**Background**

School science departments need a laboratory stand with a clamp and a ring. It holds a burette, condenser, test tube or flask neck, with a funnel or round flask below. Pupils set it up themselves, so it gets knocked, overtightened and put away wet. Schools buy by the class set, so this is a cheap product. Heating is done on tripods, not on this stand.

**Goals**

- Clamp and ring adjust separately in height, reach and direction, without tools.
- The clamp works at any height from 100 to 500 mm above the bench. Both arms can carry their ware 140 mm out from the upright.
- The clamp grips ware from 3 to 80 mm across, sets tubes upright and does not scratch glass. One hand works it while the other holds the glass.
- The ring has a clear opening of 80 to 100 mm.
- Each arm carries 1 kg. With both loaded and pointing forwards, at any height and reach, the stand stays up on a 5 degree slope.
- The ring sinks no more than 3 mm when 1 kg is put on it, at any setting.
- Tightened by hand to 1 N·m, an arm does not slide down the upright under 50 N.
- Nothing breaks at 1 N·m on any part turned by hand.

**Constraints**

- 20,000 stands a year.
- Mass up to 3.5 kg, so that a pupil can carry it.
- Footprint on the bench within 250 × 160 mm, not counting the arms; height within 700 mm, for the store shelves.
- The fixings that hold the arms must also take the round rods and stems that schools already own, 7 to 14 mm across.
- Used at 5 to 60 °C; wiped with water or 70% ethanol, never immersed or autoclaved.
- The maker has a general metal shop with saws, lathes, mills, presses, welding and an assembly line. It buys castings, forgings, mouldings, sheet work, springs, plating, painting and standard fasteners from trade suppliers.

The designer's answer:

**What tips it, and what bends it**

Two loads of 10 N are small. Their levers are what matter. The worst case is both arms at the top of the upright and run right out, so I size the foot and the rod for that.

A rod in the middle of its base wastes half the base, since both arms point forwards. I put it 34 mm from the rear edge of a 230 × 150 mm base, 196 mm behind the front edge. The stems are cut so that at full reach the ring's load hangs 140 mm from the rod and the clamp's up to 144 mm, or 56 and 52 mm inside the front edge. The stand's own weight holds back about 395 kg·mm (base 2.28 × 115, upright 0.37 × 196, the rest about 60). The loads add 108, which makes just over 500. Mass times height comes to about 1,550 kg·mm, so it tips forwards at about 18 degrees. Sideways 5.1 kg × 75 mm gives 382, less about 80 for ware and arms that hang beside the rod, so there it tips at about 11. With the rod in the middle the ware would hang beyond the front edge, and the stand would tip forwards at about 10.

Swung arms set the size of the base and the length of the stems. On 200 × 140 mm, with stems that reach 167 and 252 mm, the stand would fall with both loaded arms square to the same side, even at middling reach: the loads take 170 kg·mm against about 160. Shorter stems alone would not do, since to the rear the loads would still take 216 against about 190. On my base, on a level bench, they take 134 to either side against about 200, and 216 to the rear against about 260. The full 250 × 160 mm would be steadier, but with the same walls it adds about 0.35 kg and leaves almost nothing of the mass limit.

The ring's sag sets the rod. With 10 N at 140 mm and the bosshead 568 mm above the seat, a 10 mm steel rod turns by 1,400 × 568 / (206,000 × 491) = 0.0079 rad, which lowers the ring by 1.1 mm. An 8 mm rod would give 2.7 mm, and 3.7 at the ring's far rim, and fail. A 12 mm rod would halve the lean for 44% more steel, and a cheap stand can do without it. The ring's 8 mm stem adds 0.2 mm; a 6 mm one would add over 0.5 mm.

**Standing the rod square**

A 9 mm steel plate of this size weighs about the same as my base, but it needs separate feet to make room for a nut beneath. Sand-cast iron gives the feet, a hollow underside and a boss in one piece. Roof and skirt are 9 mm thick, and the skirt leans 19 degrees, which also serves as draft. Arches leave only the four corners on the bench. Feet and boss are faced in one set-up, then the hole is drilled and countersunk from the top.

Screwing the rod into a tapped hole would leave its squareness to the thread's play. Instead I turn its foot down to 8 mm with a 90 degree shoulder, which a nut below draws into the countersink. At 6 N·m an M8 nut pulls about 6,000 / (0.2 × 8) = 3,750 N, and the cone both centres and stops the rod. M10 would leave a 10 mm rod no shoulder. The greatest moment, with the arms' own weight, is 3.1 N·m. Even if the 8 mm neck took it all, that is 3,100 / 50.3 = 62 MPa, or 136 with the nut's pull, against 235 MPa yield for S235, and the thread stops 7.5 mm short of the shoulder. The rod's end stays 2 mm off the bench.

**Holding any rod at right angles to any other**

A block with two cross-drilled holes is simple, but fits only one size well and must be threaded on from the end. I use two open hooks back to back, each with a 90 degree vee 23 mm long and an M6 screw facing it. They take 6 to 16 mm, and rods up to 15 mm go in from the side. The stem's hook opens upward, so a loosened stem still lies in metal.

At 1 N·m the screw presses with about 1,000 / (0.2 × 6) = 830 N. With friction of 0.15 at the screw's tip and on the two flanks, that holds about 300 N along the rod. Plain bending puts about 40 MPa in the back of the hook; the corners see more. At 40,000 a year this is a pressure die casting in aluminium A380, tapped and powder-coated. The screws are standard M6 × 30 with ABS knobs moulded over their heads.

**A clamp for one hand**

A sprung peg is quick, but its spring must be stiff enough to hold a kilogram and still be squeezed open at 80 mm. Two jaws with a screw each need two adjustments. I choose one fixed jaw, one hinged jaw and one bolt with a wing nut, plus a spring that opens the jaw as the nut is loosened.

The angle between the jaws changes, so the bolt must swing. Its eye is pinned in the moving jaw, and the nut has a ball nose that rocks in a seat on the fixed jaw. From shut to 65 degrees the distance between them goes from 32.5 to 57.6 mm, and the bolt leans up to 29 degrees. The spring, 0.7 mm wire and 48 mm free, is 15 mm long when shut and 40 mm when open: about 13 and 3 N.

Each jaw has a palm 27 mm tall and two fingers. Palm and fingers form a shallow vee, so a tube lies on lines and stands upright. The fingers are staggered and pass each other with 1.7 mm between them. Shut, the vees leave 1.8 mm, so a 3 mm thermometer is held. Cork 1.5 mm thick lines both jaws.

At 0.3 N·m the M5 bolt pulls about 300 N. On 80 mm ware its lever is only 17 mm against about 85 mm at the palms, which leaves 60 N. With friction of 0.3 on two sides that holds 36 N. At 1 N·m and nearly shut, 1,000 N on a 28 mm lever gives 19 N·m in the arm at the bolt. The slotted section there has a modulus of about 130 mm³, hence some 150 MPa against about 220 MPa yield for die-cast zinc. That is why the arms are deepest at the bolt. Die casting gives the hollow arms, fork and ball seat directly; the pin holes are reamed.

The bolt is cold-headed, and the wings are ABS over a turned brass insert, because a plastic thread would wear. The ring is rolled from 6 mm bar to 90 mm inside. One weld closes the hoop and joins the stem, and chrome follows the weld. A soft cap on the stem's far end meets the bosshead before the steel leaves the vee.

**Putting it together**

Knobs and wings arrive moulded on their metal. The clamp is built first: stem pressed into the fixed jaw, corks glued, bolt pinned in the moving jaw, washer and spring slipped on, jaws pinned together, wing nut run on. The upright is drawn into the base. Then come the lower bosshead with the ring, and the upper one with the clamp. The foot nut, washers, pins and screws are standard.

**Check against the brief**

- Adjustment without tools: met.
- Clamp height 100 to 500 mm: met, 71 to 590 mm with the ring below it. Reach 140 mm: met, 140 for the ring, whose stem must not be cut short, and 141 to 144 for the clamp, depending on the ware; the clamp's short stem leaves it 35 mm of travel.
- Ware 3 to 80 mm: met, 2 to 90. Upright tubes and unmarked glass: to be tested.
- One hand: met, but the whole range takes 31 turns.
- Ring opening: met, 90 mm.
- 1 kg on each arm: met by calculation, with 136 of 235 MPa at the rod's foot and 36 N of grip on 80 mm ware; the cork's friction is to be tested.
- 5 degree slope: met, about 10 sideways and 17 forwards at the worst settings once the rod's own lean is counted.
- Ring sag: met by calculation, 1.3 mm at the centre and about 1.9 at the far rim; settling in the joints is to be tested.
- 50 N slip: met by calculation, about 300 N.
- 1 N·m by hand: missed for thin glass, as nothing limits the jaws' squeeze; not yet shown for the stand's own parts. Plain bending takes 40 of about 160 MPa in the hooks and 150 of 220 in the jaws, but the hooks' corners and the zinc's lower yield at 60 °C must be worked out, then both tested.
- Mass: met, 3.1 kg. Footprint: met, 230 × 150 mm. Height: met, 602 mm.
- Other rods, 7 to 14 mm: met.
- Wiping and temperature: to be tested on glue, cork and ABS.
- Knocks and wet storage: not shown; falls from the bench and rust on faced feet and threads have to be tested.
- Cheapness: not costed; price and suppliers' capacity at 20,000 a year must be worked out before release.

Five weak spots stay open, and the buyer has still to decide on the first three. With both loaded arms high, fully out and swung to the rear, the stand stays up on a level bench but falls on a slope of about 1 degree, or about 2 with them swung to one side. If that won't do, the rod must stand further forward on a base wider than the brief's 160 mm. With both arms loaded, high and fully out, the rod leans about 1 degree, and the tube with it; a 12 mm rod would halve that. A bosshead slides down when its rod screw is loosened, so the arm must be held. Other stands with plain bossheads ask the same, and a stop would itself have to be loosened before each lowering, but if pupils can't be asked to hold the arm, it needs one. Nothing limits the squeeze on thin glass. In tightening, but not in loosening, the wings must slip on their insert at a torque, to be found on thin tubes, that still holds 80 mm ware. The wing nut runs off the bolt about 9 turns past full opening. It needs a longer bolt with a stop at its end, and a wider bore in the wings to clear it.

The model below has neither the slip nor the longer bolt: the slip's form and torque and the bolt's stop have still to be worked out, and that holds up its release.

design.py (build123d, millimetres) builds the pieces and their assembly, and ends with product, the parts list, where each made piece names the folder of its shop programs. Its other words: bodies: what moves as one, the first standing still; joins: how the copies of a body hold; joints: a tree, each at 0 in the pose drawn; after: joints that move first; holds_by: the pair that keeps a setting, or hand, or load; stops: copies that meet at the end of a range; loops: pins that close a linkage; springs: their two ends; order: each copy with the way it comes from, and how far; show: about six seconds of the product at work; comes_out: pulls right out; carries: the load of its use; yearly: how many are made in a year; spec: the ratings, loads, sizes and flows of such a product; turn: leaves its place by turning.

FILE: design.py
"""Laboratory stand: cast base, upright, two bossheads, four-finger clamp and support ring."""
from math import asin, atan2, copysign, cos, degrees, radians, sin, tan

from build123d import *


# Base
BASE_L, BASE_W, BASE_H, SKIRT_LEAN = 230, 150, 23, 19
FOOT_L, FOOT_W, ARCH_H, ARCH_LEAN = 25, 29, 9, 25
MARK_D, MARK_DEPTH, BASE_EDGE_R, ARCH_R = 9, 1.5, 1.2, 3
BASE_WALL, SOCKET_D, SOCKET_H, SOCKET_DRAFT = 9, 20, 10.5, 45  # hollow underside with a boss for the upright
SOCKET_Z = BASE_H - SOCKET_H

# Upright
ROD_X, ROD_D, ROD_L, ROD_CHAMFER = 81, 10, 600, 1
ROD_Z, FOOT_D, FOOT_PITCH, FOOT_THREAD = 2, 8, 1.25, 12  # M8 foot: a nut under the base draws its 90 degree shoulder into the countersink
FOOT_HOLE, FOOT_SINK = 8.1, 11
SHOULDER_Z = BASE_H - ROD_Z - (FOOT_SINK - FOOT_D) / 2
FOOT_WASHER, FOOT_NUT_AF, FOOT_NUT_H = (8.4, 16, 1.6), 13, 6.8  # ISO 7089 and ISO 4032, M8, tightened to 6 N m

# Bosshead, from the middle of its web; the hooks take rods of 6 to 16
WEB, VEE_W, VEE_L, VEE_WALL, VEE_R, VEE_DRAFT, NECK_D = 5, 12.5, 23, 3, 2.5, 2.5, 11
HOOK_AT, HOOK_R, HOOK_T, HOOK_DRAFT = (5, 16.5), 16.5, 13, 3
THROAT_AT, THROAT_R, THROAT_RIM, RIM, PANEL_T, PANEL_LEAN = (-2, 15), 10.5, 5, 2.5, 7, 12
BOSS_D, BOSS_FROM, BOSS_TO = 13.5, 24.5, 34.5

# Thumbscrew and knob, from the underside of the screw's head
SCREW_D, SCREW_PITCH = 6, 1
SCREW_L, HEX_AF, HEX_H = 30, 10, 4  # ISO 4017 M6 x 30
KNOB_D, KNOB_BACK, KNOB_FACE, KNOB_WALL, HUB_D, HUB_END = 23.5, -2.5, 7.5, 2, 13, -4.5
RIBS, RIB_D, DISH_D, DISH_DEPTH = 16, 2.4, 18, 1.2

# Ring
RING_R, RING_BAR, STEM_D, RING_STEM_L = 48, 6, 8, 131  # the stem lets the ring reach 140
SADDLE = 2  # the stem's end is coped to the ring
CAP_D, CAP_L, CAP_WALL, CAP_GRIP = 10, 30, 1.5, 0.4
BEAD_Z, BEAD_R, BEAD_GRIP, VENT_D = 4, 0.7, 0.6, 1  # a ring in the cap's mouth and a vent in its end

# Clamp stem
CLAMP_STEM_L, STEM_CHAMFER = 58, 0.5  # ware of 80 reaches 141, smaller ware up to 144
KNURL_L, KNURL_HOLE, KNURL_DEPTH = 15, 7.9, 16  # the stem's knurled end is pressed into the clamp's head

# Jaws, from the pivot: x along the line on which they shut, y outward
ARM_H, JAW_DRAFT, LUG_R, JAW_PLAY = 12, 1, 7, 0.6
STEM_AT, STEM_ANGLE = (-10, 14), 10
BOLT_X, EYE_Y, EYE_R = 28, 13, 5
BALL_Y, BALL_R, BALL_PLAY, SEAT_R = 19.5, 4.5, 0.05, 11.5  # the wing nut rocks in a ball seat, the spring on a round back
WELL_W, WELL_END, WELL_DEPTH = 8.5, 5, 2  # that back lies in a well, whose cheeks keep the end coil on both sides of the bolt's slot
SEAT_FLARE, SLOT_BACK = 30, 3.7  # past full opening the ball rides out over the flare, and the bolt gives way in its slot
NOTCH_L, NOTCH_R = 6.5, 3  # room for spring and washer as the bolt leans
ARM_INSIDE = [(46, 3.5), (80, 1.6)]
ARM_BACK, EDGE_R, HEAD_W = 20.5, 0.8, 12
ARM_OUTSIDE = [(80, 5), (70, 7.5), (35, ARM_BACK)]
LUG_OUTSIDE = [(-4, -3), (4, -4.6)]
ELBOW_OUTSIDE = [(16, ARM_BACK), (-1, 4)]
ELBOW_INSIDE = [(3, -1)]
EYE_SLOT = [(12, 0), (13.5, 12.5), (21, 15.5), (24, 18), (34, 18), (34.5, 0)]  # room for the bolt's eye
CHANNEL = [(36, 0), (39.5, 16), (65, 6.5), (65.5, 0)]  # hollow of each arm
PALM_X, PALM_H, FINGER_X, FINGER_W, HAND_DRAFT, PAD_T = 72, 27, 87.5, 5.5, 2, 1.5
PALM_FLANK, FINGER_FLANK = 20, 28  # palm and fingers meet in a vee, which sets tubes and necks upright
GRIP = [(10, PALM_FLANK, 3), (1.6, -PALM_FLANK - FINGER_FLANK, 3), (10, -27, 30)]  # the cork's face from heel to tip: a flat, then a turn and its radius
HAND_BACK = [(71.5, 5), (90, 5), (110, -11)]
FINGER_Z = [(PALM_H - FINGER_W) / 2, -(PALM_H - FINGER_W) / 6]  # staggered and tapered: the two jaws interleave
TONGUE_T, TONGUE_R, FORK_W, CLEVIS_FLOOR = 6, 4.8, 6.6, 5.4  # the drafts of tongue and fork take up some of their play as the jaw opens
HEEL_AT, HEEL_R, JAW_MAX = 4, 2.8, 65  # the heel stops the open jaw on the fork's floor; its rounded edges clear the fillets there
HEAD_POCKET = [(8.2, 0), (12, 17.5), (15.5, 17.5), (15.5, 0)]
PIN_D, PIN_CHAMFER, PIN_TIGHT, PIN_FREE = 4, 0.4, 3.98, 4.03  # ISO 2338 m6: holes reamed tight in the cheeks and free in the tongue

# Swing bolt, spring and wing nut
BOLT_D, BOLT_PITCH, BOLT_WIRE, BOLT_L, BOLT_THREAD = 5, 0.8, 4.5, 62, 36  # from the eye's centre
EYE_D, EYE_T, EYE_HOLE, BOLT_CHAMFER, SLOT_W = 8, 5, 4.1, 0.6, 5.6
WASHER_BORE, WASHER_D, WASHER_T = 5.3, 10, 1  # ISO 7089 M5 between the spring and the moving jaw
SPRING_D, SPRING_WIRE, SPRING_COILS, SPRING_FREE = 8, 0.7, 14, 48
NOSE, NOSE_SINK, COLLAR_D, COLLAR_END, INSERT_END = 3.3, 5.4, 7, 5, 10  # brass insert, from the centre of its ball nose
WING_HUB_D, WING_END_D, WING_END, WING_BORE = 11, 9.5, 22, 5.4
WING_SPAN, WING_L, WING_Z, WING_T, WING_RISE, WING_DROP = 35, 19, 15, 5, 6, 9

# Settings
RING_Z, RING_REACH = 213, 134
CLAMP_Z, CLAMP_REACH, CLAMP_SWING, CLAMP_ROLL, JAW_OPEN, WING_TURN = 479, 45, 7, 14, 27, -8

# Travel from these settings, until the pieces meet or a rod leaves its vee
BOSS_STACK, RING_IN = 26.9, 71.7  # one bosshead on the other; the ring against its bosshead
RING_DOWN, ARM_GAP, CLAMP_UP = RING_Z - BASE_H - HOOK_AT[0] - HOOK_R, CLAMP_Z - RING_Z - BOSS_STACK, ROD_Z + ROD_L - CLAMP_Z + VEE_L / 2
RING_OUT = RING_R + RING_BAR / 2 + RING_STEM_L - SADDLE + CAP_WALL - CAP_L - RING_REACH - VEE_L / 2
CLAMP_OUT, CLAMP_IN = CLAMP_STEM_L - CLAMP_REACH + VEE_L / 2, CLAMP_REACH - VEE_L / 2

BOTTOM = (Align.CENTER, Align.CENTER, Align.MIN)
TOP = (Align.CENTER, Align.CENTER, Align.MAX)


def slope(angle):
    return tan(radians(angle))


def polar(radius, angle):
    return radius * cos(radians(angle)), radius * sin(radians(angle))


def in_vee(diameter):
    """How far from the bosshead's middle a rod lies in a 90 degree vee."""
    return WEB / 2 + diameter / 2 / sin(radians(45))


def bolt_line(opening):
    """From the bolt's eye to the ball seat on the fixed jaw."""
    return Vector(BOLT_X, BALL_Y) - Vector(BOLT_X, -EYE_Y).rotate(Axis.Z, -opening)


def bolt_swing(opening):
    """The bolt's angle in the fixed jaw."""
    return degrees(atan2(bolt_line(opening).X, bolt_line(opening).Y))


def bolt_lean(opening):
    """The bolt's angle in the moving jaw."""
    return opening - bolt_swing(opening)


def wing_turn(opening):
    """Degrees of the wing nut that bring the jaw to this opening."""
    return (bolt_line(opening).length - bolt_line(JAW_OPEN).length) / BOLT_PITCH * 360


SPRING_L = bolt_line(JAW_OPEN).length - EYE_R - WASHER_T - SEAT_R


def base_outside():
    with BuildPart() as outside:
        with BuildSketch():
            Rectangle(BASE_L, BASE_W)
        extrude(amount=BASE_H, taper=SKIRT_LEAN)
        fillet(outside.edges().filter_by_position(Axis.Z, 1, BASE_H), BASE_EDGE_R)
        mark_r = (MARK_D**2 / 4 + MARK_DEPTH**2) / (2 * MARK_DEPTH)
        with Locations((0, 0, BASE_H - MARK_DEPTH + mark_r)):
            Sphere(mark_r, mode=Mode.SUBTRACT)
    return outside.part


def base_hollow():
    """The room under the base, with the arches between its feet."""
    inset = BASE_WALL / cos(radians(SKIRT_LEAN))
    with BuildPart() as hollow:
        with BuildSketch():
            Rectangle(BASE_L - 2 * inset, BASE_W - 2 * inset)
        extrude(amount=BASE_H - BASE_WALL, taper=SKIRT_LEAN)
        fillet(hollow.edges().filter_by_position(Axis.Z, 1, BASE_H), 3)
        with BuildSketch(Plane.XY.offset(SOCKET_Z)), Locations((ROD_X, 0)):
            Circle(SOCKET_D / 2)
        extrude(amount=SOCKET_H, taper=-SOCKET_DRAFT, mode=Mode.SUBTRACT)
        fillet(hollow.faces().sort_by(Axis.Z)[-1].inner_wires()[0].edges(), 3)
        for plane, span in ((Plane.XZ, BASE_L - 2 * FOOT_L), (Plane.YZ, BASE_W - 2 * FOOT_W)):
            with BuildSketch(plane) as arch:
                Trapezoid(span, ARCH_H, 90 - ARCH_LEAN, align=(Align.CENTER, Align.MIN))
                fillet(arch.vertices().group_by(Axis.Y)[-1], ARCH_R)
            extrude(amount=BASE_L, both=True)
    return hollow.part


def make_base():
    with BuildPart() as base:
        add(base_outside())
        add(base_hollow(), mode=Mode.SUBTRACT)
        with Locations((ROD_X, 0, BASE_H)):
            CounterSinkHole(FOOT_HOLE / 2, FOOT_SINK / 2, counter_sink_angle=90)
    return base.part


def make_upright():
    with BuildPart() as rod:
        with Locations((0, 0, SHOULDER_Z)):
            Cylinder(ROD_D / 2, ROD_L - SHOULDER_Z, align=BOTTOM)
        chamfer(rod.edges().sort_by(Axis.Z)[0], (ROD_D - FOOT_D) / 2)
        Cylinder(FOOT_D / 2, SHOULDER_Z, align=BOTTOM)
        chamfer([rod.edges().sort_by(Axis.Z)[end] for end in (0, -1)], ROD_CHAMFER)
    return rod.part


def hook():
    """Half a bosshead: an upright vee, a ribbed hook round it, and the boss of the screw that faces it."""
    with BuildPart() as half:
        with BuildSketch():
            with Locations(HOOK_AT):
                Circle(HOOK_R)
            with Locations(THROAT_AT):
                Circle(THROAT_R, mode=Mode.SUBTRACT)
            split(bisect_by=Plane.YZ.offset(2))
        extrude(amount=HOOK_T / 2, taper=HOOK_DRAFT, both=True)
        fillet(half.edges().filter_by(GeomType.CIRCLE).filter_by(lambda e: abs(e.center().Z) > 1), 0.8)
        with BuildSketch(Plane.XY.offset(PANEL_T / 2)) as panel:
            with Locations(HOOK_AT):
                Circle(HOOK_R - RIM)
            with Locations(THROAT_AT):
                Circle(THROAT_R + THROAT_RIM, mode=Mode.SUBTRACT)
            split(bisect_by=Plane((BOSS_D / 2, BOSS_FROM), z_dir=polar(1, PANEL_LEAN)))
            fillet(panel.vertices(), 0.8)
        recess = extrude(amount=HOOK_T / 2, taper=-8, mode=Mode.PRIVATE)
        recess = recess.fillet(0.5, recess.faces().sort_by(Axis.Z)[0].edges())
        add([recess, recess.mirror(Plane.XY)], mode=Mode.SUBTRACT)
        with BuildSketch():
            lip, ridge = WEB / 2 + VEE_W / 2, WEB / 2 - VEE_WALL / sin(radians(45))
            wide = VEE_W / 2 + VEE_WALL * cos(radians(45))
            Polygon((0, ridge), (wide, ridge + wide), (wide - 1, lip), (1 - wide, lip), (-wide, ridge + wide), align=None)
        extrude(amount=VEE_L / 2, taper=VEE_DRAFT, both=True)
        with BuildSketch():
            Polygon((0, BOSS_FROM), (BOSS_D / 2, BOSS_FROM + 0.5), (BOSS_D / 2, BOSS_TO - 0.5), (0, BOSS_TO), align=None)
        revolve(axis=Axis.Y)
    return half.part


OTHER_HOOK = Rot(0, 90, 0) * Rot(180, 0, 0)


def vee_section():
    flank = VEE_W / 2 + 1
    with BuildSketch() as section:
        Polygon((0, WEB / 2), (flank, WEB / 2 + flank), (-flank, WEB / 2 + flank), align=None)
        fillet(section.vertices().sort_by(Axis.Y)[0], VEE_R)
    return section.sketch


def bosshead_casting():
    vee = extrude(vee_section(), VEE_L, both=True, mode=Mode.PRIVATE)
    with BuildPart() as body:
        Cylinder(NECK_D / 2, WEB + 4, rotation=(90, 0, 0))
        with Locations(Location(), OTHER_HOOK):
            add(hook())
            add(vee, mode=Mode.SUBTRACT)
    return body.part


def make_bosshead():
    with BuildPart() as body:
        add(bosshead_casting())
        for side in (1, -1):
            with Locations(Plane.XZ.offset(side * (BOSS_FROM + BOSS_TO) / 2)):
                Cylinder(SCREW_D / 2, BOSS_TO - BOSS_FROM + 2, mode=Mode.SUBTRACT)  # M6
    return body.part


def make_thumbscrew():
    with BuildPart() as screw:
        Cylinder(SCREW_D / 2, SCREW_L, align=TOP)
        chamfer(screw.edges().sort_by(Axis.Z)[0], 0.6)
        with BuildSketch():
            RegularPolygon(HEX_AF / 2, 6, major_radius=False)
        extrude(amount=HEX_H)
    return screw.part


def make_knob():
    r, depth = KNOB_D / 2, KNOB_FACE - KNOB_BACK
    floor = KNOB_FACE - DISH_DEPTH - KNOB_WALL
    with BuildPart() as knob:
        with BuildSketch(Plane.XZ) as section:
            with BuildLine():
                Polyline((0, KNOB_FACE - 0.3), (0, HUB_END), (HUB_D / 2, HUB_END), (HUB_D / 2 + 1, floor), (r - KNOB_WALL - 0.3, floor),
                         (r - KNOB_WALL, KNOB_BACK), (r, KNOB_BACK), (r - depth * slope(1.5), KNOB_FACE), (DISH_D / 2 + 0.6, KNOB_FACE),
                         (DISH_D / 2, KNOB_FACE - DISH_DEPTH))
                TangentArc((0, KNOB_FACE - 0.3), (DISH_D / 2, KNOB_FACE - DISH_DEPTH), tangent=(1, 0))
            make_face()
            fillet(section.vertices().filter_by(lambda v: v.X > 1 and v.Y != KNOB_BACK), 0.6)
        revolve(axis=Axis.Z)
        with BuildPart(mode=Mode.PRIVATE) as rib:
            Cone(RIB_D / 2, RIB_D / 2 - 0.2, depth - 0.8, align=BOTTOM)
            fillet(rib.edges().sort_by(Axis.Z)[-1], 0.7)
        with Locations((0, 0, KNOB_BACK)), PolarLocations(r - 0.1, RIBS):
            add(rib.part)
        add(make_thumbscrew(), mode=Mode.SUBTRACT)
    return knob.part


def make_ring():
    with BuildPart() as ring:
        Torus(RING_R, RING_BAR / 2)
    return ring.part


def make_ring_stem():
    """Along x from the bottom of the saddle."""
    with BuildPart() as stem:
        with BuildSketch(Plane.YZ.offset(-SADDLE)):
            Circle(STEM_D / 2)
        extrude(amount=RING_STEM_L)
        chamfer(stem.edges().sort_by(Axis.X)[-1], STEM_CHAMFER)
        with Locations((-RING_BAR / 2, 0, 0)):
            Cylinder(RING_BAR / 2, 2 * STEM_D, rotation=(90, 0, 0), mode=Mode.SUBTRACT)
    return stem.part


def make_end_cap():
    """A soft sleeve that grips the stem at its closed end and with a bead; the mouth is at z = 0."""
    depth, draft = CAP_L - CAP_WALL, CAP_L * slope(0.5)
    with BuildPart() as cap:
        Cone(CAP_D / 2 + draft / 2, CAP_D / 2 - draft / 2, CAP_L, align=BOTTOM)
        fillet(cap.edges().sort_by(Axis.Z)[-1], 2.5)
        bottom_r = (STEM_D - CAP_GRIP) / 2
        Cone(bottom_r + draft, bottom_r, depth, align=BOTTOM, mode=Mode.SUBTRACT)
        with Locations((0, 0, BEAD_Z)):
            Torus((STEM_D - BEAD_GRIP) / 2 + BEAD_R, BEAD_R)
        Hole(VENT_D / 2)
    return cap.part


def make_clamp_stem():
    """Along z from where it leaves the clamp's head."""
    with BuildPart() as stem:
        with Locations((0, 0, -KNURL_L)):
            Cylinder(STEM_D / 2, KNURL_L + CLAMP_STEM_L, align=BOTTOM)
        chamfer(stem.edges().filter_by(GeomType.CIRCLE), STEM_CHAMFER)
    return stem.part


def slab(outline, height, y=0, draft=JAW_DRAFT):
    """An outline made solid: height thick at y, with draft on both flanks."""
    with BuildPart() as solid:
        extrude(outline, amount=height, both=True)
        for side in (1, -1):
            split(bisect_by=Plane((0, y, side * height / 2), z_dir=(0, -slope(draft), side)), keep=Keep.BOTTOM)
    return solid.part


def pocket(points, width, y=0):
    """A recess that opens toward the other jaw."""
    with BuildSketch() as plan:
        Polygon(*points, align=None)
    with BuildPart() as room:
        add(slab(plan.sketch, width, y, -JAW_DRAFT))
        fillet(room.edges(), 0.5)
    return room.part


def grip_line(depth):
    """From heel to tip, at this depth behind the cork's face."""
    at, heading = (PALM_X, depth), 0
    with BuildLine() as line:
        for flat, turn, radius in GRIP:
            at = JernArc(PolarLine(at, flat, heading) @ 1, polar(1, heading), radius - copysign(depth, turn), turn) @ 1
            heading += turn
    return line.wire()


def hand(front, back):
    """The palm and its two tapered fingers, between two lines."""
    with BuildSketch() as plan:
        with BuildLine():
            add([front, back])
            for end in (0, 1):
                Line(front @ end, back @ end)
        make_face()
    with BuildPart() as part:
        add(slab(plan.sketch, PALM_H, draft=HAND_DRAFT))
        split(bisect_by=Plane((FINGER_X, 0), z_dir=polar(-1, -FINGER_FLANK)))
        with Locations(*[(0, 0, z) for z in FINGER_Z]):
            add(slab(plan.sketch, FINGER_W, draft=HAND_DRAFT))
    return part.part


def make_pad():
    return hand(grip_line(0), grip_line(PAD_T))


HEEL = polar(HEEL_AT, 180 + degrees(asin((CLEVIS_FLOOR - HEEL_R) / HEEL_AT)) - JAW_MAX)
STEM_SEAT = Pos(STEM_AT) * Rot(0, 0, -STEM_ANGLE) * Rot(0, -90, 0)


def seat_corners(seat_y, seat_r, lean, room):
    """Notch, knee and end of a round seat on which the spring leans toward the pivot, with room on each side of the bolt."""
    run = seat_r * slope(lean / 2)
    knee = Vector(BOLT_X - run, seat_y - seat_r)
    return knee + Vector(polar(run + room, 180 - lean)), knee, Vector(BOLT_X + room, knee.Y)


def arm_outline(rear, seat_y, seat_r, lean, rounds):
    """An arm seen from above: its own rear end, the spring's seat, and rounds at the pivot."""
    notch, knee, end = seat_corners(seat_y, seat_r, lean, NOTCH_L)
    with BuildSketch() as plan:
        Polygon(notch, knee, end, *ARM_INSIDE, *ARM_OUTSIDE, *rear, align=None)
        for centre, radius in rounds:
            with Locations(centre):
                Circle(radius)
        fillet(plan.vertices().sort_by_distance(notch)[1:].sort_by_distance(knee)[1:], 1.2)
        for corner, radius in ((notch, NOTCH_R), (knee, seat_r)):
            fillet(plan.vertices().sort_by_distance(corner)[0], radius)
    return plan.sketch


def rounded_slab(outline, height, y=0):
    with BuildPart() as part:
        add(slab(outline, height, y))
        flanks = part.faces().sort_by(Axis.Z)
        fillet(flanks[0].edges() + flanks[-1].edges(), EDGE_R)
    return part.part


def arm(plan, y):
    """An arm, ARM_H thick at y, with rounded edges and the hand at its end."""
    with BuildPart() as part:
        add(rounded_slab(plan, ARM_H, y))
        add(hand(grip_line(PAD_T), Edge.make_three_point_arc(*HAND_BACK)))
    return part.part


def ball_seat():
    r, mouth = BALL_R + BALL_PLAY, 2 * (ARM_BACK - BALL_Y)
    with BuildPart() as seat:
        with Locations(Plane.XZ.offset(-BALL_Y) * Pos(BOLT_X, 0)):
            Sphere(r, arc_size1=0, align=BOTTOM)
            Cone(r + mouth * slope(SEAT_FLARE), r, mouth, align=TOP)
    return seat.part


def spring_well():
    lean = bolt_swing(JAW_MAX)
    notch, knee, end = seat_corners(BALL_Y, SEAT_R, lean, WELL_END)
    with BuildSketch() as plan:
        Polygon((notch.X - notch.Y * slope(lean), 0), (end.X + end.Y * slope(HAND_DRAFT), 0), end, knee, notch, align=None)
        fillet(plan.vertices().sort_by_distance(knee)[0], SEAT_R)
    return slab(plan.sketch, WELL_W, knee.Y, -JAW_DRAFT)


def fixed_outline():
    back = [(STEM_SEAT * Pos(0, side * HEAD_W / 2)).position for side in (1, -1)]
    return arm_outline([*back, *LUG_OUTSIDE], BALL_Y, SEAT_R + WELL_DEPTH, bolt_swing(JAW_MAX), [((0, 0), LUG_R)])


def moving_outline():
    return arm_outline([*ELBOW_OUTSIDE, *ELBOW_INSIDE], EYE_Y, EYE_R, bolt_lean(JAW_MAX), [((0, 0), TONGUE_R), (HEEL, HEEL_R)])


def fixed_casting():
    with BuildPart() as jaw:
        add(arm(fixed_outline(), 0))
        clevis = [(-2 * LUG_R, -2 * LUG_R), (2 * LUG_R, -2 * LUG_R), (2 * LUG_R, CLEVIS_FLOOR), (-2 * LUG_R, CLEVIS_FLOOR)]
        for points in (clevis, HEAD_POCKET, CHANNEL):
            add(pocket(points, FORK_W), mode=Mode.SUBTRACT)
        swung = BOLT_X - SLOT_BACK - BALL_Y * slope(bolt_swing(JAW_MAX))
        bolt_slot = [(swung, 0), (BOLT_X - SLOT_BACK, BALL_Y), (BOLT_X + SLOT_W / 2, BALL_Y), (BOLT_X + SLOT_W / 2 + 0.4, 0)]
        add(pocket(bolt_slot, SLOT_W, BALL_Y - BALL_R), mode=Mode.SUBTRACT)
        add([ball_seat(), spring_well()], mode=Mode.SUBTRACT)
    return jaw.part


def make_fixed_jaw():
    with BuildPart() as jaw:
        add(fixed_casting())
        Hole(PIN_TIGHT / 2)
        with Locations(STEM_SEAT):
            Hole(KNURL_HOLE / 2, KNURL_DEPTH)
    return jaw.part


def moving_casting():
    with BuildPart() as cheeks:
        Cylinder(LUG_R + JAW_PLAY, 2 * ARM_H)
        add(rounded_slab(moving_outline(), TONGUE_T), mode=Mode.SUBTRACT)
    with BuildPart() as jaw:
        add(arm(moving_outline(), EYE_Y))
        add(cheeks.part, mode=Mode.SUBTRACT)
        add(pocket(CHANNEL, FORK_W), mode=Mode.SUBTRACT)
        add(pocket(EYE_SLOT, EYE_T + JAW_PLAY, EYE_Y + EYE_D / 2), mode=Mode.SUBTRACT)
    return jaw.part


def make_moving_jaw():
    with BuildPart() as jaw:
        add(moving_casting())
        Hole(PIN_FREE / 2)
        with Locations((BOLT_X, EYE_Y)):
            Hole(PIN_TIGHT / 2)
    return jaw.part


def make_swing_bolt():
    """Along z from the centre of its eye, a ball with two flats; the eye's hole lies along y."""
    with BuildPart() as bolt:
        Sphere(EYE_D / 2)
        Box(2 * EYE_D, EYE_T, 2 * EYE_D, mode=Mode.INTERSECT)
        Cylinder(BOLT_WIRE / 2, BOLT_L - BOLT_THREAD, align=BOTTOM)
        with Locations((0, 0, BOLT_L)):
            Cylinder(BOLT_D / 2, BOLT_THREAD, align=TOP)  # M5
        chamfer(bolt.edges().sort_by(Axis.Z)[-1], BOLT_CHAMFER)
        with Locations(Plane.XZ):
            Hole(EYE_HOLE / 2)
    return bolt.part


def make_spring():
    with BuildPart() as spring:
        with BuildSketch():
            Circle(SPRING_D / 2)
            Circle(SPRING_D / 2 - SPRING_WIRE, mode=Mode.SUBTRACT)
        extrude(amount=SPRING_L)
    return spring.part


def make_wing_insert():
    """A ball-nosed nut, along z from the ball's centre; its tail is knurled."""
    with BuildPart() as insert:
        Sphere(BALL_R)
        split(bisect_by=Plane.XY.offset(-NOSE))
        Cylinder(COLLAR_D / 2, INSERT_END, align=BOTTOM)
        with Locations(Pos(0, 0, -NOSE) * Rot(180, 0, 0)):
            CounterSinkHole(BOLT_D / 2, NOSE_SINK / 2, counter_sink_angle=90)  # M5
    return insert.part


def make_wing_nut():
    """In the coordinates of its insert."""
    with BuildPart() as nut:
        with BuildSketch(Plane.XZ) as hub:
            Polygon((0, COLLAR_END), (WING_HUB_D / 2 - 0.3, COLLAR_END), (WING_HUB_D / 2, WING_Z), (WING_END_D / 2, WING_END), (0, WING_END), align=None)
            fillet(hub.vertices().group_by(Axis.Y)[-1].sort_by(Axis.X)[-1], 1)
        revolve(axis=Axis.Z)
        with Locations((0, 0, WING_Z)), GridLocations(WING_SPAN - WING_L, 0, 2, 1):
            for reach, turn in ((WING_RISE, 0), (WING_DROP, 180)):
                dome = Solid.make_sphere(1, angle1=0)
                add(scale(dome, (WING_L / 2, WING_T / 2, reach), about=(0, 0, 0), mode=Mode.PRIVATE), rotation=(turn, 0, 0))
        Cylinder(COLLAR_D / 2, INSERT_END, align=BOTTOM, mode=Mode.SUBTRACT)
        with Locations((0, 0, INSERT_END)):
            Cone(WING_BORE / 2, WING_BORE / 2 + 0.2, WING_END - INSERT_END, align=BOTTOM, mode=Mode.SUBTRACT)
    return nut.part


def make_washer(bore, outside, thickness):
    with BuildPart() as washer:
        Cylinder(outside / 2, thickness, align=BOTTOM)
        Hole(bore / 2)
    return washer.part


def make_foot_nut():
    with BuildPart() as nut:
        with BuildSketch():
            RegularPolygon(FOOT_NUT_AF / 2, 6, major_radius=False)
            Circle(FOOT_D / 2, mode=Mode.SUBTRACT)
        extrude(amount=FOOT_NUT_H)
    return nut.part


def make_pin():
    with BuildPart() as pin:
        Cylinder(PIN_D / 2, ARM_H, align=BOTTOM)
        chamfer(pin.edges().filter_by(GeomType.CIRCLE), PIN_CHAMFER)
    return pin.part


# Places
FOOT = Pos(ROD_X, 0, SOCKET_Z - FOOT_WASHER[2])
LOWER = Pos(ROD_X, 0, RING_Z) * Pos(0, -in_vee(ROD_D))
UPPER = Pos(ROD_X, 0, CLAMP_Z) * Rot(0, 0, CLAMP_SWING) * Pos(0, -in_vee(ROD_D))
ROD_SCREW = Pos(0, in_vee(ROD_D) + ROD_D / 2 + SCREW_L) * Rot(-90, 0, 0)
STEM_SCREW = Pos(0, -in_vee(STEM_D) - STEM_D / 2 - SCREW_L) * Rot(90, 0, 0)
SCREWS = [boss * screw for boss in (LOWER, UPPER) for screw in (ROD_SCREW, STEM_SCREW)]
RING = LOWER * Pos(-RING_REACH, -in_vee(STEM_D))
RING_STEM = RING * Pos(RING_R + RING_BAR / 2, 0)
CAP = RING_STEM * Pos(RING_STEM_L - SADDLE + CAP_WALL - CAP_L, 0) * Rot(0, 90, 0)
CLAMP_STEM = UPPER * Pos(-CLAMP_REACH, -in_vee(STEM_D)) * Rot(CLAMP_ROLL, 0, 0) * Rot(0, 0, 180) * Rot(0, -90, 0)
FIXED = CLAMP_STEM * STEM_SEAT.inverse()
MOVING = FIXED * Rot(0, 0, -JAW_OPEN) * Rot(180, 0, 0)
BOLT = FIXED * Pos(BOLT_X, BALL_Y) * Rot(0, 0, -bolt_swing(JAW_OPEN)) * Rot(-90, 0, 0) * Pos(0, 0, -bolt_line(JAW_OPEN).length)
SPRING = BOLT * Pos(0, 0, EYE_R + WASHER_T)
WING = BOLT * Pos(0, 0, bolt_line(JAW_OPEN).length) * Rot(0, 0, WING_TURN)
PINS = [place * Pos(0, 0, -ARM_H / 2) for place in (FIXED, MOVING * Pos(BOLT_X, EYE_Y))]
ALL_ROUND = [-180, 180]
TIGHTEN = [[180, 15], [40, 15], [0, 800]]  # degrees, N mm
LOOSEN = [[0, 600], [40, 15], [180, 15]]
TUBE_OPEN, SQUEEZE_TURN = 19.6, 90  # the pads meet a 50 ml tube at this opening; a quarter turn more squeezes the cork
GRIPPED = wing_turn(TUBE_OPEN) - SQUEEZE_TURN
SCREW_JOINTS = ["lower rod screw", "ring screw", "upper rod screw", "clamp screw"]


def point(place, x=0, y=0, z=0):
    return list((place * Pos(x, y, z)).position)


def way(place, x=0, y=0, z=1):
    return list((place * Pos(x, y, z)).position - place.position)


if __name__ == "__main__":
    bosshead, screw, knob, pad, pin = make_bosshead(), make_thumbscrew(), make_knob(), make_pad(), make_pin()
    assembly = Compound(children=[
        Location() * make_base(),  # Base-1
        Pos(ROD_X, 0, ROD_Z) * make_upright(),  # Upright-1
        FOOT * make_washer(*FOOT_WASHER),  # Foot washer-1
        FOOT * Pos(0, 0, -FOOT_NUT_H) * make_foot_nut(),  # Foot nut-1
        *[place * bosshead for place in (LOWER, UPPER)],  # Bosshead
        *[place * screw for place in SCREWS],  # Thumbscrew
        *[place * knob for place in SCREWS],  # Knob
        RING * make_ring(),  # Ring-1
        RING_STEM * make_ring_stem(),  # Ring stem-1
        CAP * make_end_cap(),  # End cap-1
        CLAMP_STEM * make_clamp_stem(),  # Clamp stem-1
        FIXED * make_fixed_jaw(),  # Fixed jaw-1
        MOVING * make_moving_jaw(),  # Moving jaw-1
        *[place * pad for place in (FIXED, MOVING)],  # Pad
        *[place * pin for place in PINS],  # Pivot pin
        BOLT * make_swing_bolt(),  # Swing bolt-1
        BOLT * Pos(0, 0, EYE_R) * make_washer(WASHER_BORE, WASHER_D, WASHER_T),  # Seat washer-1
        SPRING * make_spring(),  # Spring-1
        WING * make_wing_insert(),  # Wing insert-1
        WING * make_wing_nut(),  # Wing nut-1
    ])

product = {
    "name": "Laboratory stand with clamp and ring",
    "yearly": 20000,
    "pieces": {
        "Base": {"folder": "base", "material": "cast iron", "finish": "#26252c paint"},
        "Upright": {"folder": "upright", "material": "mild steel S235", "finish": "chrome",
                    "threads": [{"male": True, "d": FOOT_D, "pitch": FOOT_PITCH, "from": [0, 0, 0], "to": [0, 0, FOOT_THREAD]}]},
        "Foot washer": {"bought": "ISO7089 M8"},
        "Foot nut": {"bought": "ISO4032 M8"},
        "Bosshead": {"folder": "bosshead", "material": "aluminium A380", "finish": "black paint"},  # epoxy powder
        "Thumbscrew": {"bought": "ISO4017 M6x30"},
        "Knob": {"folder": "knob", "material": "ABS", "finish": "#1c50c0 plastic"},
        "Ring": {"folder": "ring", "material": "mild steel S235", "finish": "chrome"},
        "Ring stem": {"folder": "ring_stem", "material": "mild steel S235", "finish": "chrome"},
        "End cap": {"folder": "end_cap", "material": "TPE", "finish": "black plastic"},
        "Clamp stem": {"folder": "clamp_stem", "material": "mild steel S235", "finish": "chrome"},
        "Fixed jaw": {"folder": "fixed_jaw", "material": "zinc", "finish": "chrome"},
        "Moving jaw": {"folder": "moving_jaw", "material": "zinc", "finish": "chrome"},
        "Pad": {"folder": "pad", "material": "cork", "finish": "cork"},
        "Pivot pin": {"bought": "ISO2338 4x12", "material": "stainless steel 303", "finish": "stainless steel"},
        "Swing bolt": {"folder": "swing_bolt", "material": "cold-heading steel C10C", "finish": "zinc steel",
                       "threads": [{"male": True, "d": BOLT_D, "pitch": BOLT_PITCH, "from": [0, 0, BOLT_L - BOLT_THREAD], "to": [0, 0, BOLT_L]}]},
        "Spring": {"folder": "spring", "material": "stainless spring steel 301"},
        "Seat washer": {"bought": "ISO7089 M5"},
        "Wing insert": {"folder": "wing_insert", "material": "brass C360", "finish": "nickel",
                        "threads": [{"male": False, "d": BOLT_D, "pitch": BOLT_PITCH, "from": [0, 0, -NOSE], "to": [0, 0, INSERT_END]}]},
        "Wing nut": {"folder": "wing_nut", "material": "ABS", "finish": "#2278e8 plastic"},
    },
    "bodies": {
        "stand": ["Base-1", "Upright-1", "Foot washer-1", "Foot nut-1"],
        "lower boss": ["Bosshead-1"],
        "upper boss": ["Bosshead-2"],
        **{name: [f"Thumbscrew-{n}", f"Knob-{n}"] for n, name in enumerate(SCREW_JOINTS, 1)},
        "ring": ["Ring-1", "Ring stem-1", "End cap-1"],
        "clamp": ["Clamp stem-1", "Fixed jaw-1", "Pad-1", "Pivot pin-1"],
        "jaw": ["Moving jaw-1", "Pad-2", "Pivot pin-2"],
        "bolt": ["Swing bolt-1", "Seat washer-1", "Spring-1"],  # washer and spring are loose on the bolt
        "wing nut": ["Wing insert-1", "Wing nut-1"],
    },
    "joins": [
        *[[f"Knob-{n}", f"Thumbscrew-{n}", "overmould"] for n in range(1, 5)],
        ["Wing nut-1", "Wing insert-1", "overmould"],
        ["Ring stem-1", "Ring-1", "weld"],  # one TIG weld closes the hoop and joins the stem; it is dressed before plating
        ["End cap-1", "Ring stem-1", "press"],
        ["Pivot pin-1", "Fixed jaw-1", "press"],
        ["Pivot pin-2", "Moving jaw-1", "press"],
        ["Clamp stem-1", "Fixed jaw-1", "press"],
        ["Pad-1", "Fixed jaw-1", "glue"],
        ["Pad-2", "Moving jaw-1", "glue"],
    ],
    "joints": [
        *[{"name": name, "type": "screw", "on": boss, "moves": name, "at": point(place, z=-SCREW_L / 2), "axis": way(place),
           "pitch": SCREW_PITCH, "range": [0, (BOSS_TO - in_vee(d) - d / 2) / SCREW_PITCH * 360], "comes_out": True}
          for name, boss, d, place in zip(SCREW_JOINTS, ["lower boss"] * 2 + ["upper boss"] * 2, [ROD_D, STEM_D] * 2, SCREWS)],
        # The hooks are open: with its screw run back, a bosshead comes off sideways and a stem lifts out
        {"name": "ring height", "type": "turn-slide", "on": "stand", "moves": "lower boss", "at": [ROD_X, 0, RING_Z], "axis": [0, 0, 1],
         "range": {"slide": [-RING_DOWN, ARM_GAP], "turn": ALL_ROUND}, "after": {"lower rod screw": 180}, "holds_by": ["Thumbscrew-1", "Upright-1"]},
        {"name": "clamp height", "type": "turn-slide", "on": "stand", "moves": "upper boss", "at": [ROD_X, 0, CLAMP_Z], "axis": [0, 0, 1],
         "range": {"slide": [-ARM_GAP, CLAMP_UP], "turn": ALL_ROUND}, "after": {"upper rod screw": 180}, "holds_by": ["Thumbscrew-3", "Upright-1"], "comes_out": True},
        {"name": "ring reach", "type": "turn-slide", "on": "lower boss", "moves": "ring", "at": point(RING, x=RING_REACH), "axis": [1, 0, 0],
         "range": {"slide": [-RING_OUT, RING_IN], "turn": ALL_ROUND}, "after": {"ring screw": 180}, "holds_by": ["Thumbscrew-2", "Ring stem-1"]},
        {"name": "clamp reach", "type": "turn-slide", "on": "upper boss", "moves": "clamp", "at": point(CLAMP_STEM, z=CLAMP_REACH), "axis": way(CLAMP_STEM),
         "range": {"slide": [-CLAMP_OUT, CLAMP_IN], "turn": ALL_ROUND}, "after": {"clamp screw": 180}, "holds_by": ["Thumbscrew-4", "Clamp stem-1"], "comes_out": True},
        {"name": "jaw", "type": "hinge", "on": "clamp", "moves": "jaw", "at": point(FIXED), "axis": way(MOVING), "range": [-JAW_OPEN, JAW_MAX - JAW_OPEN]},
        {"name": "bolt", "type": "hinge", "on": "jaw", "moves": "bolt", "at": point(BOLT), "axis": way(FIXED),
         "range": [bolt_lean(opening) - bolt_lean(JAW_OPEN) for opening in (0, JAW_MAX)]},
        {"name": "wing nut", "type": "screw", "on": "bolt", "moves": "wing nut", "at": point(WING), "axis": way(BOLT), "pitch": BOLT_PITCH,
         "range": [wing_turn(0), wing_turn(JAW_MAX)]},  # past the open end it leaves its seat, and runs off 9 turns later
    ],
    "loops": [{"between": ["wing nut", "clamp"], "type": "ball", "at": point(WING), "axis": way(BOLT)}],  # an open seat: only the spring keeps the ball in it
    "stops": [{"joint": "wing nut", "at": wing_turn(0), "between": ["Pad-2", "Pad-1"]},
              {"joint": "jaw", "at": JAW_MAX - JAW_OPEN, "between": ["Moving jaw-1", "Fixed jaw-1"]}],
    "springs": [{"copy": "Spring-1", "from": ["bolt", point(SPRING)], "to": ["clamp", point(SPRING, z=SPRING_L)]}],
    "order": [
        # Knobs and wings are moulded in place, not pushed on
        *[{"group": name, "steps": [{"put": [f"Thumbscrew-{n}"]}, {"put": [f"Knob-{n}"], "from": way(SCREWS[n - 1]), "travel": 15}]} for n, name in enumerate(SCREW_JOINTS, 1)],
        {"group": "wing nut", "steps": [{"put": ["Wing insert-1"]}, {"put": ["Wing nut-1"], "from": way(WING), "travel": 10}]},
        {"group": "ring", "steps": [
            {"put": ["Ring-1"]},
            {"put": ["Ring stem-1"], "from": [1, 0, 0], "travel": 10},
            {"put": ["End cap-1"], "from": [1, 0, 0], "travel": 35}]},
        {"group": "jaw", "steps": [
            {"put": ["Moving jaw-1"]},
            {"put": ["Pad-2"], "from": way(MOVING, 0, -1, 0), "travel": 25},
            {"put": ["Swing bolt-1"], "from": way(BOLT), "travel": 20},
            {"put": ["Pivot pin-2"], "from": way(MOVING), "travel": 20},
            {"put": ["Seat washer-1"], "from": way(BOLT), "travel": 65},
            {"put": ["Spring-1"], "from": way(BOLT), "travel": 65}]},
        {"group": "clamp", "steps": [
            {"put": ["Fixed jaw-1"]},
            {"put": ["Clamp stem-1"], "from": way(CLAMP_STEM), "travel": 20},
            {"put": ["Pad-1"], "from": way(FIXED, 0, -1, 0), "travel": 25},
            {"put": ["@jaw"], "from": way(BOLT, z=-1), "travel": 50},
            {"put": ["Pivot pin-1"], "from": way(FIXED), "travel": 20},
            {"put": ["@wing nut"], "from": way(BOLT), "travel": 30}]},
        {"put": ["Base-1"]},
        {"put": ["Upright-1"], "from": [0, 0, 1], "travel": 30},
        {"put": ["Foot washer-1"], "from": [0, 0, -1], "travel": 20},
        {"put": ["Foot nut-1"], "from": [0, 0, -1], "travel": 20},
        {"put": ["Bosshead-1"], "from": [0, 0, 1], "travel": ROD_L - RING_Z + 30},
        {"put": ["@lower rod screw"], "from": way(SCREWS[0]), "travel": 25},
        {"put": ["@ring"], "path": [[0, -7, 0], [0, 0, 30]]},
        {"put": ["@ring screw"], "from": way(SCREWS[1]), "travel": 25},
        {"put": ["Bosshead-2"], "from": [0, 0, 1], "travel": ROD_L - CLAMP_Z + 30},
        {"put": ["@upper rod screw"], "from": way(SCREWS[2]), "travel": 25},
        {"put": ["@clamp"], "from": way(CLAMP_STEM, z=-1), "travel": 110},
        {"put": ["@clamp screw"], "from": way(SCREWS[3]), "travel": 25},
    ],
    "show": [
        {"move": {"wing nut": wing_turn(2), "clamp height.slide": 0, "clamp height.turn": 0, "clamp reach.slide": 0, "clamp reach.turn": 0}, "seconds": 1.5},
        {"move": {"upper rod screw": 180, "lower rod screw": 180}, "seconds": 0.5},
        {"move": {"clamp height.slide": -90, "ring height.slide": -70}, "seconds": 1.2},
        {"move": {"upper rod screw": 0, "lower rod screw": 0}, "seconds": 0.5},
        {"move": {"wing nut": wing_turn(55)}, "seconds": 2},
    ],
    "carries": [{"on": ["Ring-1"], "newtons": 10}, {"on": ["Pad-1", "Pad-2"], "newtons": 10}],  # on a level bench with the arms swung any way; on a 5 degree slope with them along the base, within 20 degrees
    "spec": {
        "size": [None, BASE_W, ROD_Z + ROD_L],
        "meets": ["water", "ethanol"],
        "wetted": [],
        "range_c": [5, 60],
        "grams": 3100,
        "mates": [["Upright-1", "M8"]],
        "work": [{"drive": "wing nut", "by": "finger", "out": "jaw", "travel": JAW_MAX}],
        "loads": [*[{"joint": name, "newton_metres": 1} for name in SCREW_JOINTS], {"joint": "wing nut", "newton_metres": 0.3}],
        "acts": [  # the ring's bosshead is worked like the clamp's
            {"act": "loosen the clamp's rod screw", "joint": "upper rod screw", "from": 0, "to": 180, "grip": "Knob-3", "at": point(SCREWS[2], KNOB_D / 2, 0, 2),
             "hold": "Bosshead-2", "by": [["Thumbscrew-3", "Upright-1"], ["Thumbscrew-3", "Bosshead-2"]], "curve": LOOSEN, "source": "worked"},
            {"act": "set the clamp's height", "joint": "clamp height.slide", "from": 0, "to": 80, "grip": "Bosshead-2", "at": point(UPPER, HOOK_R, HOOK_AT[1]),
             "hold": "Base-1", "by": [["Bosshead-2", "Upright-1"]], "curve": [[0, 3.1], [2, 2.8], [80, 2.8]], "source": "worked"},
            {"act": "swing the clamp", "joint": "clamp height.turn", "from": 0, "to": -30, "grip": "Clamp stem-1", "at": point(CLAMP_STEM, z=20),
             "hold": "Base-1", "by": [["Bosshead-2", "Upright-1"]], "curve": [[0, 0.3], [-2, 0.2], [-30, 0.2]], "source": "worked"},
            {"act": "tighten the clamp's rod screw", "joint": "upper rod screw", "from": 180, "to": 0, "grip": "Knob-3", "at": point(SCREWS[2], KNOB_D / 2, 0, 2),
             "hold": "Bosshead-2", "by": [["Thumbscrew-3", "Upright-1"], ["Thumbscrew-3", "Bosshead-2"]], "curve": TIGHTEN, "source": "worked"},
            {"act": "loosen the clamp's stem screw", "joint": "clamp screw", "from": 0, "to": 180, "grip": "Knob-4", "at": point(SCREWS[3], KNOB_D / 2, 0, 2),
             "hold": "Clamp stem-1", "by": [["Thumbscrew-4", "Clamp stem-1"], ["Thumbscrew-4", "Bosshead-2"]], "curve": LOOSEN, "source": "worked"},
            {"act": "set the clamp's reach", "joint": "clamp reach.slide", "from": 0, "to": 15, "grip": "Clamp stem-1", "at": point(CLAMP_STEM, z=10),
             "hold": "Bosshead-2", "by": [["Clamp stem-1", "Bosshead-2"]], "curve": [[0, 0.7], [2, 0.5], [15, 0.5]], "source": "worked"},
            {"act": "roll the clamp", "joint": "clamp reach.turn", "from": 0, "to": 90, "grip": "Fixed jaw-1", "at": point(FIXED, 5, 12, ARM_H / 2),
             "hold": "Bosshead-2", "by": [["Clamp stem-1", "Bosshead-2"]], "curve": [[0, 20], [90, 8]], "source": "worked"},
            {"act": "tighten the clamp's stem screw", "joint": "clamp screw", "from": 180, "to": 0, "grip": "Knob-4", "at": point(SCREWS[3], KNOB_D / 2, 0, 2),
             "hold": "Clamp stem-1", "by": [["Thumbscrew-4", "Clamp stem-1"], ["Thumbscrew-4", "Bosshead-2"]], "curve": TIGHTEN, "source": "worked"},
            {"act": "hold a tube in the jaws", "mate": "tube 50", "from": 0, "to": 60, "hold": "Base-1", "by": ["weight of the full tube"],
             "curve": [[0, 0.6], [60, 0.6]], "source": "worked"},
            {"act": "close the jaws on the tube", "joint": "wing nut", "from": 0, "to": GRIPPED, "grip": "Wing nut-1", "at": point(WING, 10, 0, WING_Z),
             "hold": "Base-1", "by": ["Spring-1", ["Wing insert-1", "Fixed jaw-1"], "cork squeezed on the tube"],
             "curve": [[0, 14], [wing_turn(TUBE_OPEN), 16], [GRIPPED, 200]], "source": "worked"},
            {"act": "open the jaws", "joint": "wing nut", "from": GRIPPED, "to": wing_turn(55), "grip": "Wing nut-1", "at": point(WING, 10, 0, WING_Z),
             "hold": "Base-1", "by": ["Spring-1", ["Wing insert-1", "Fixed jaw-1"], "cork squeezed on the tube"],
             "curve": [[GRIPPED, 160], [wing_turn(TUBE_OPEN), 13], [wing_turn(55), 6]], "source": "worked"},
        ],
    },
}
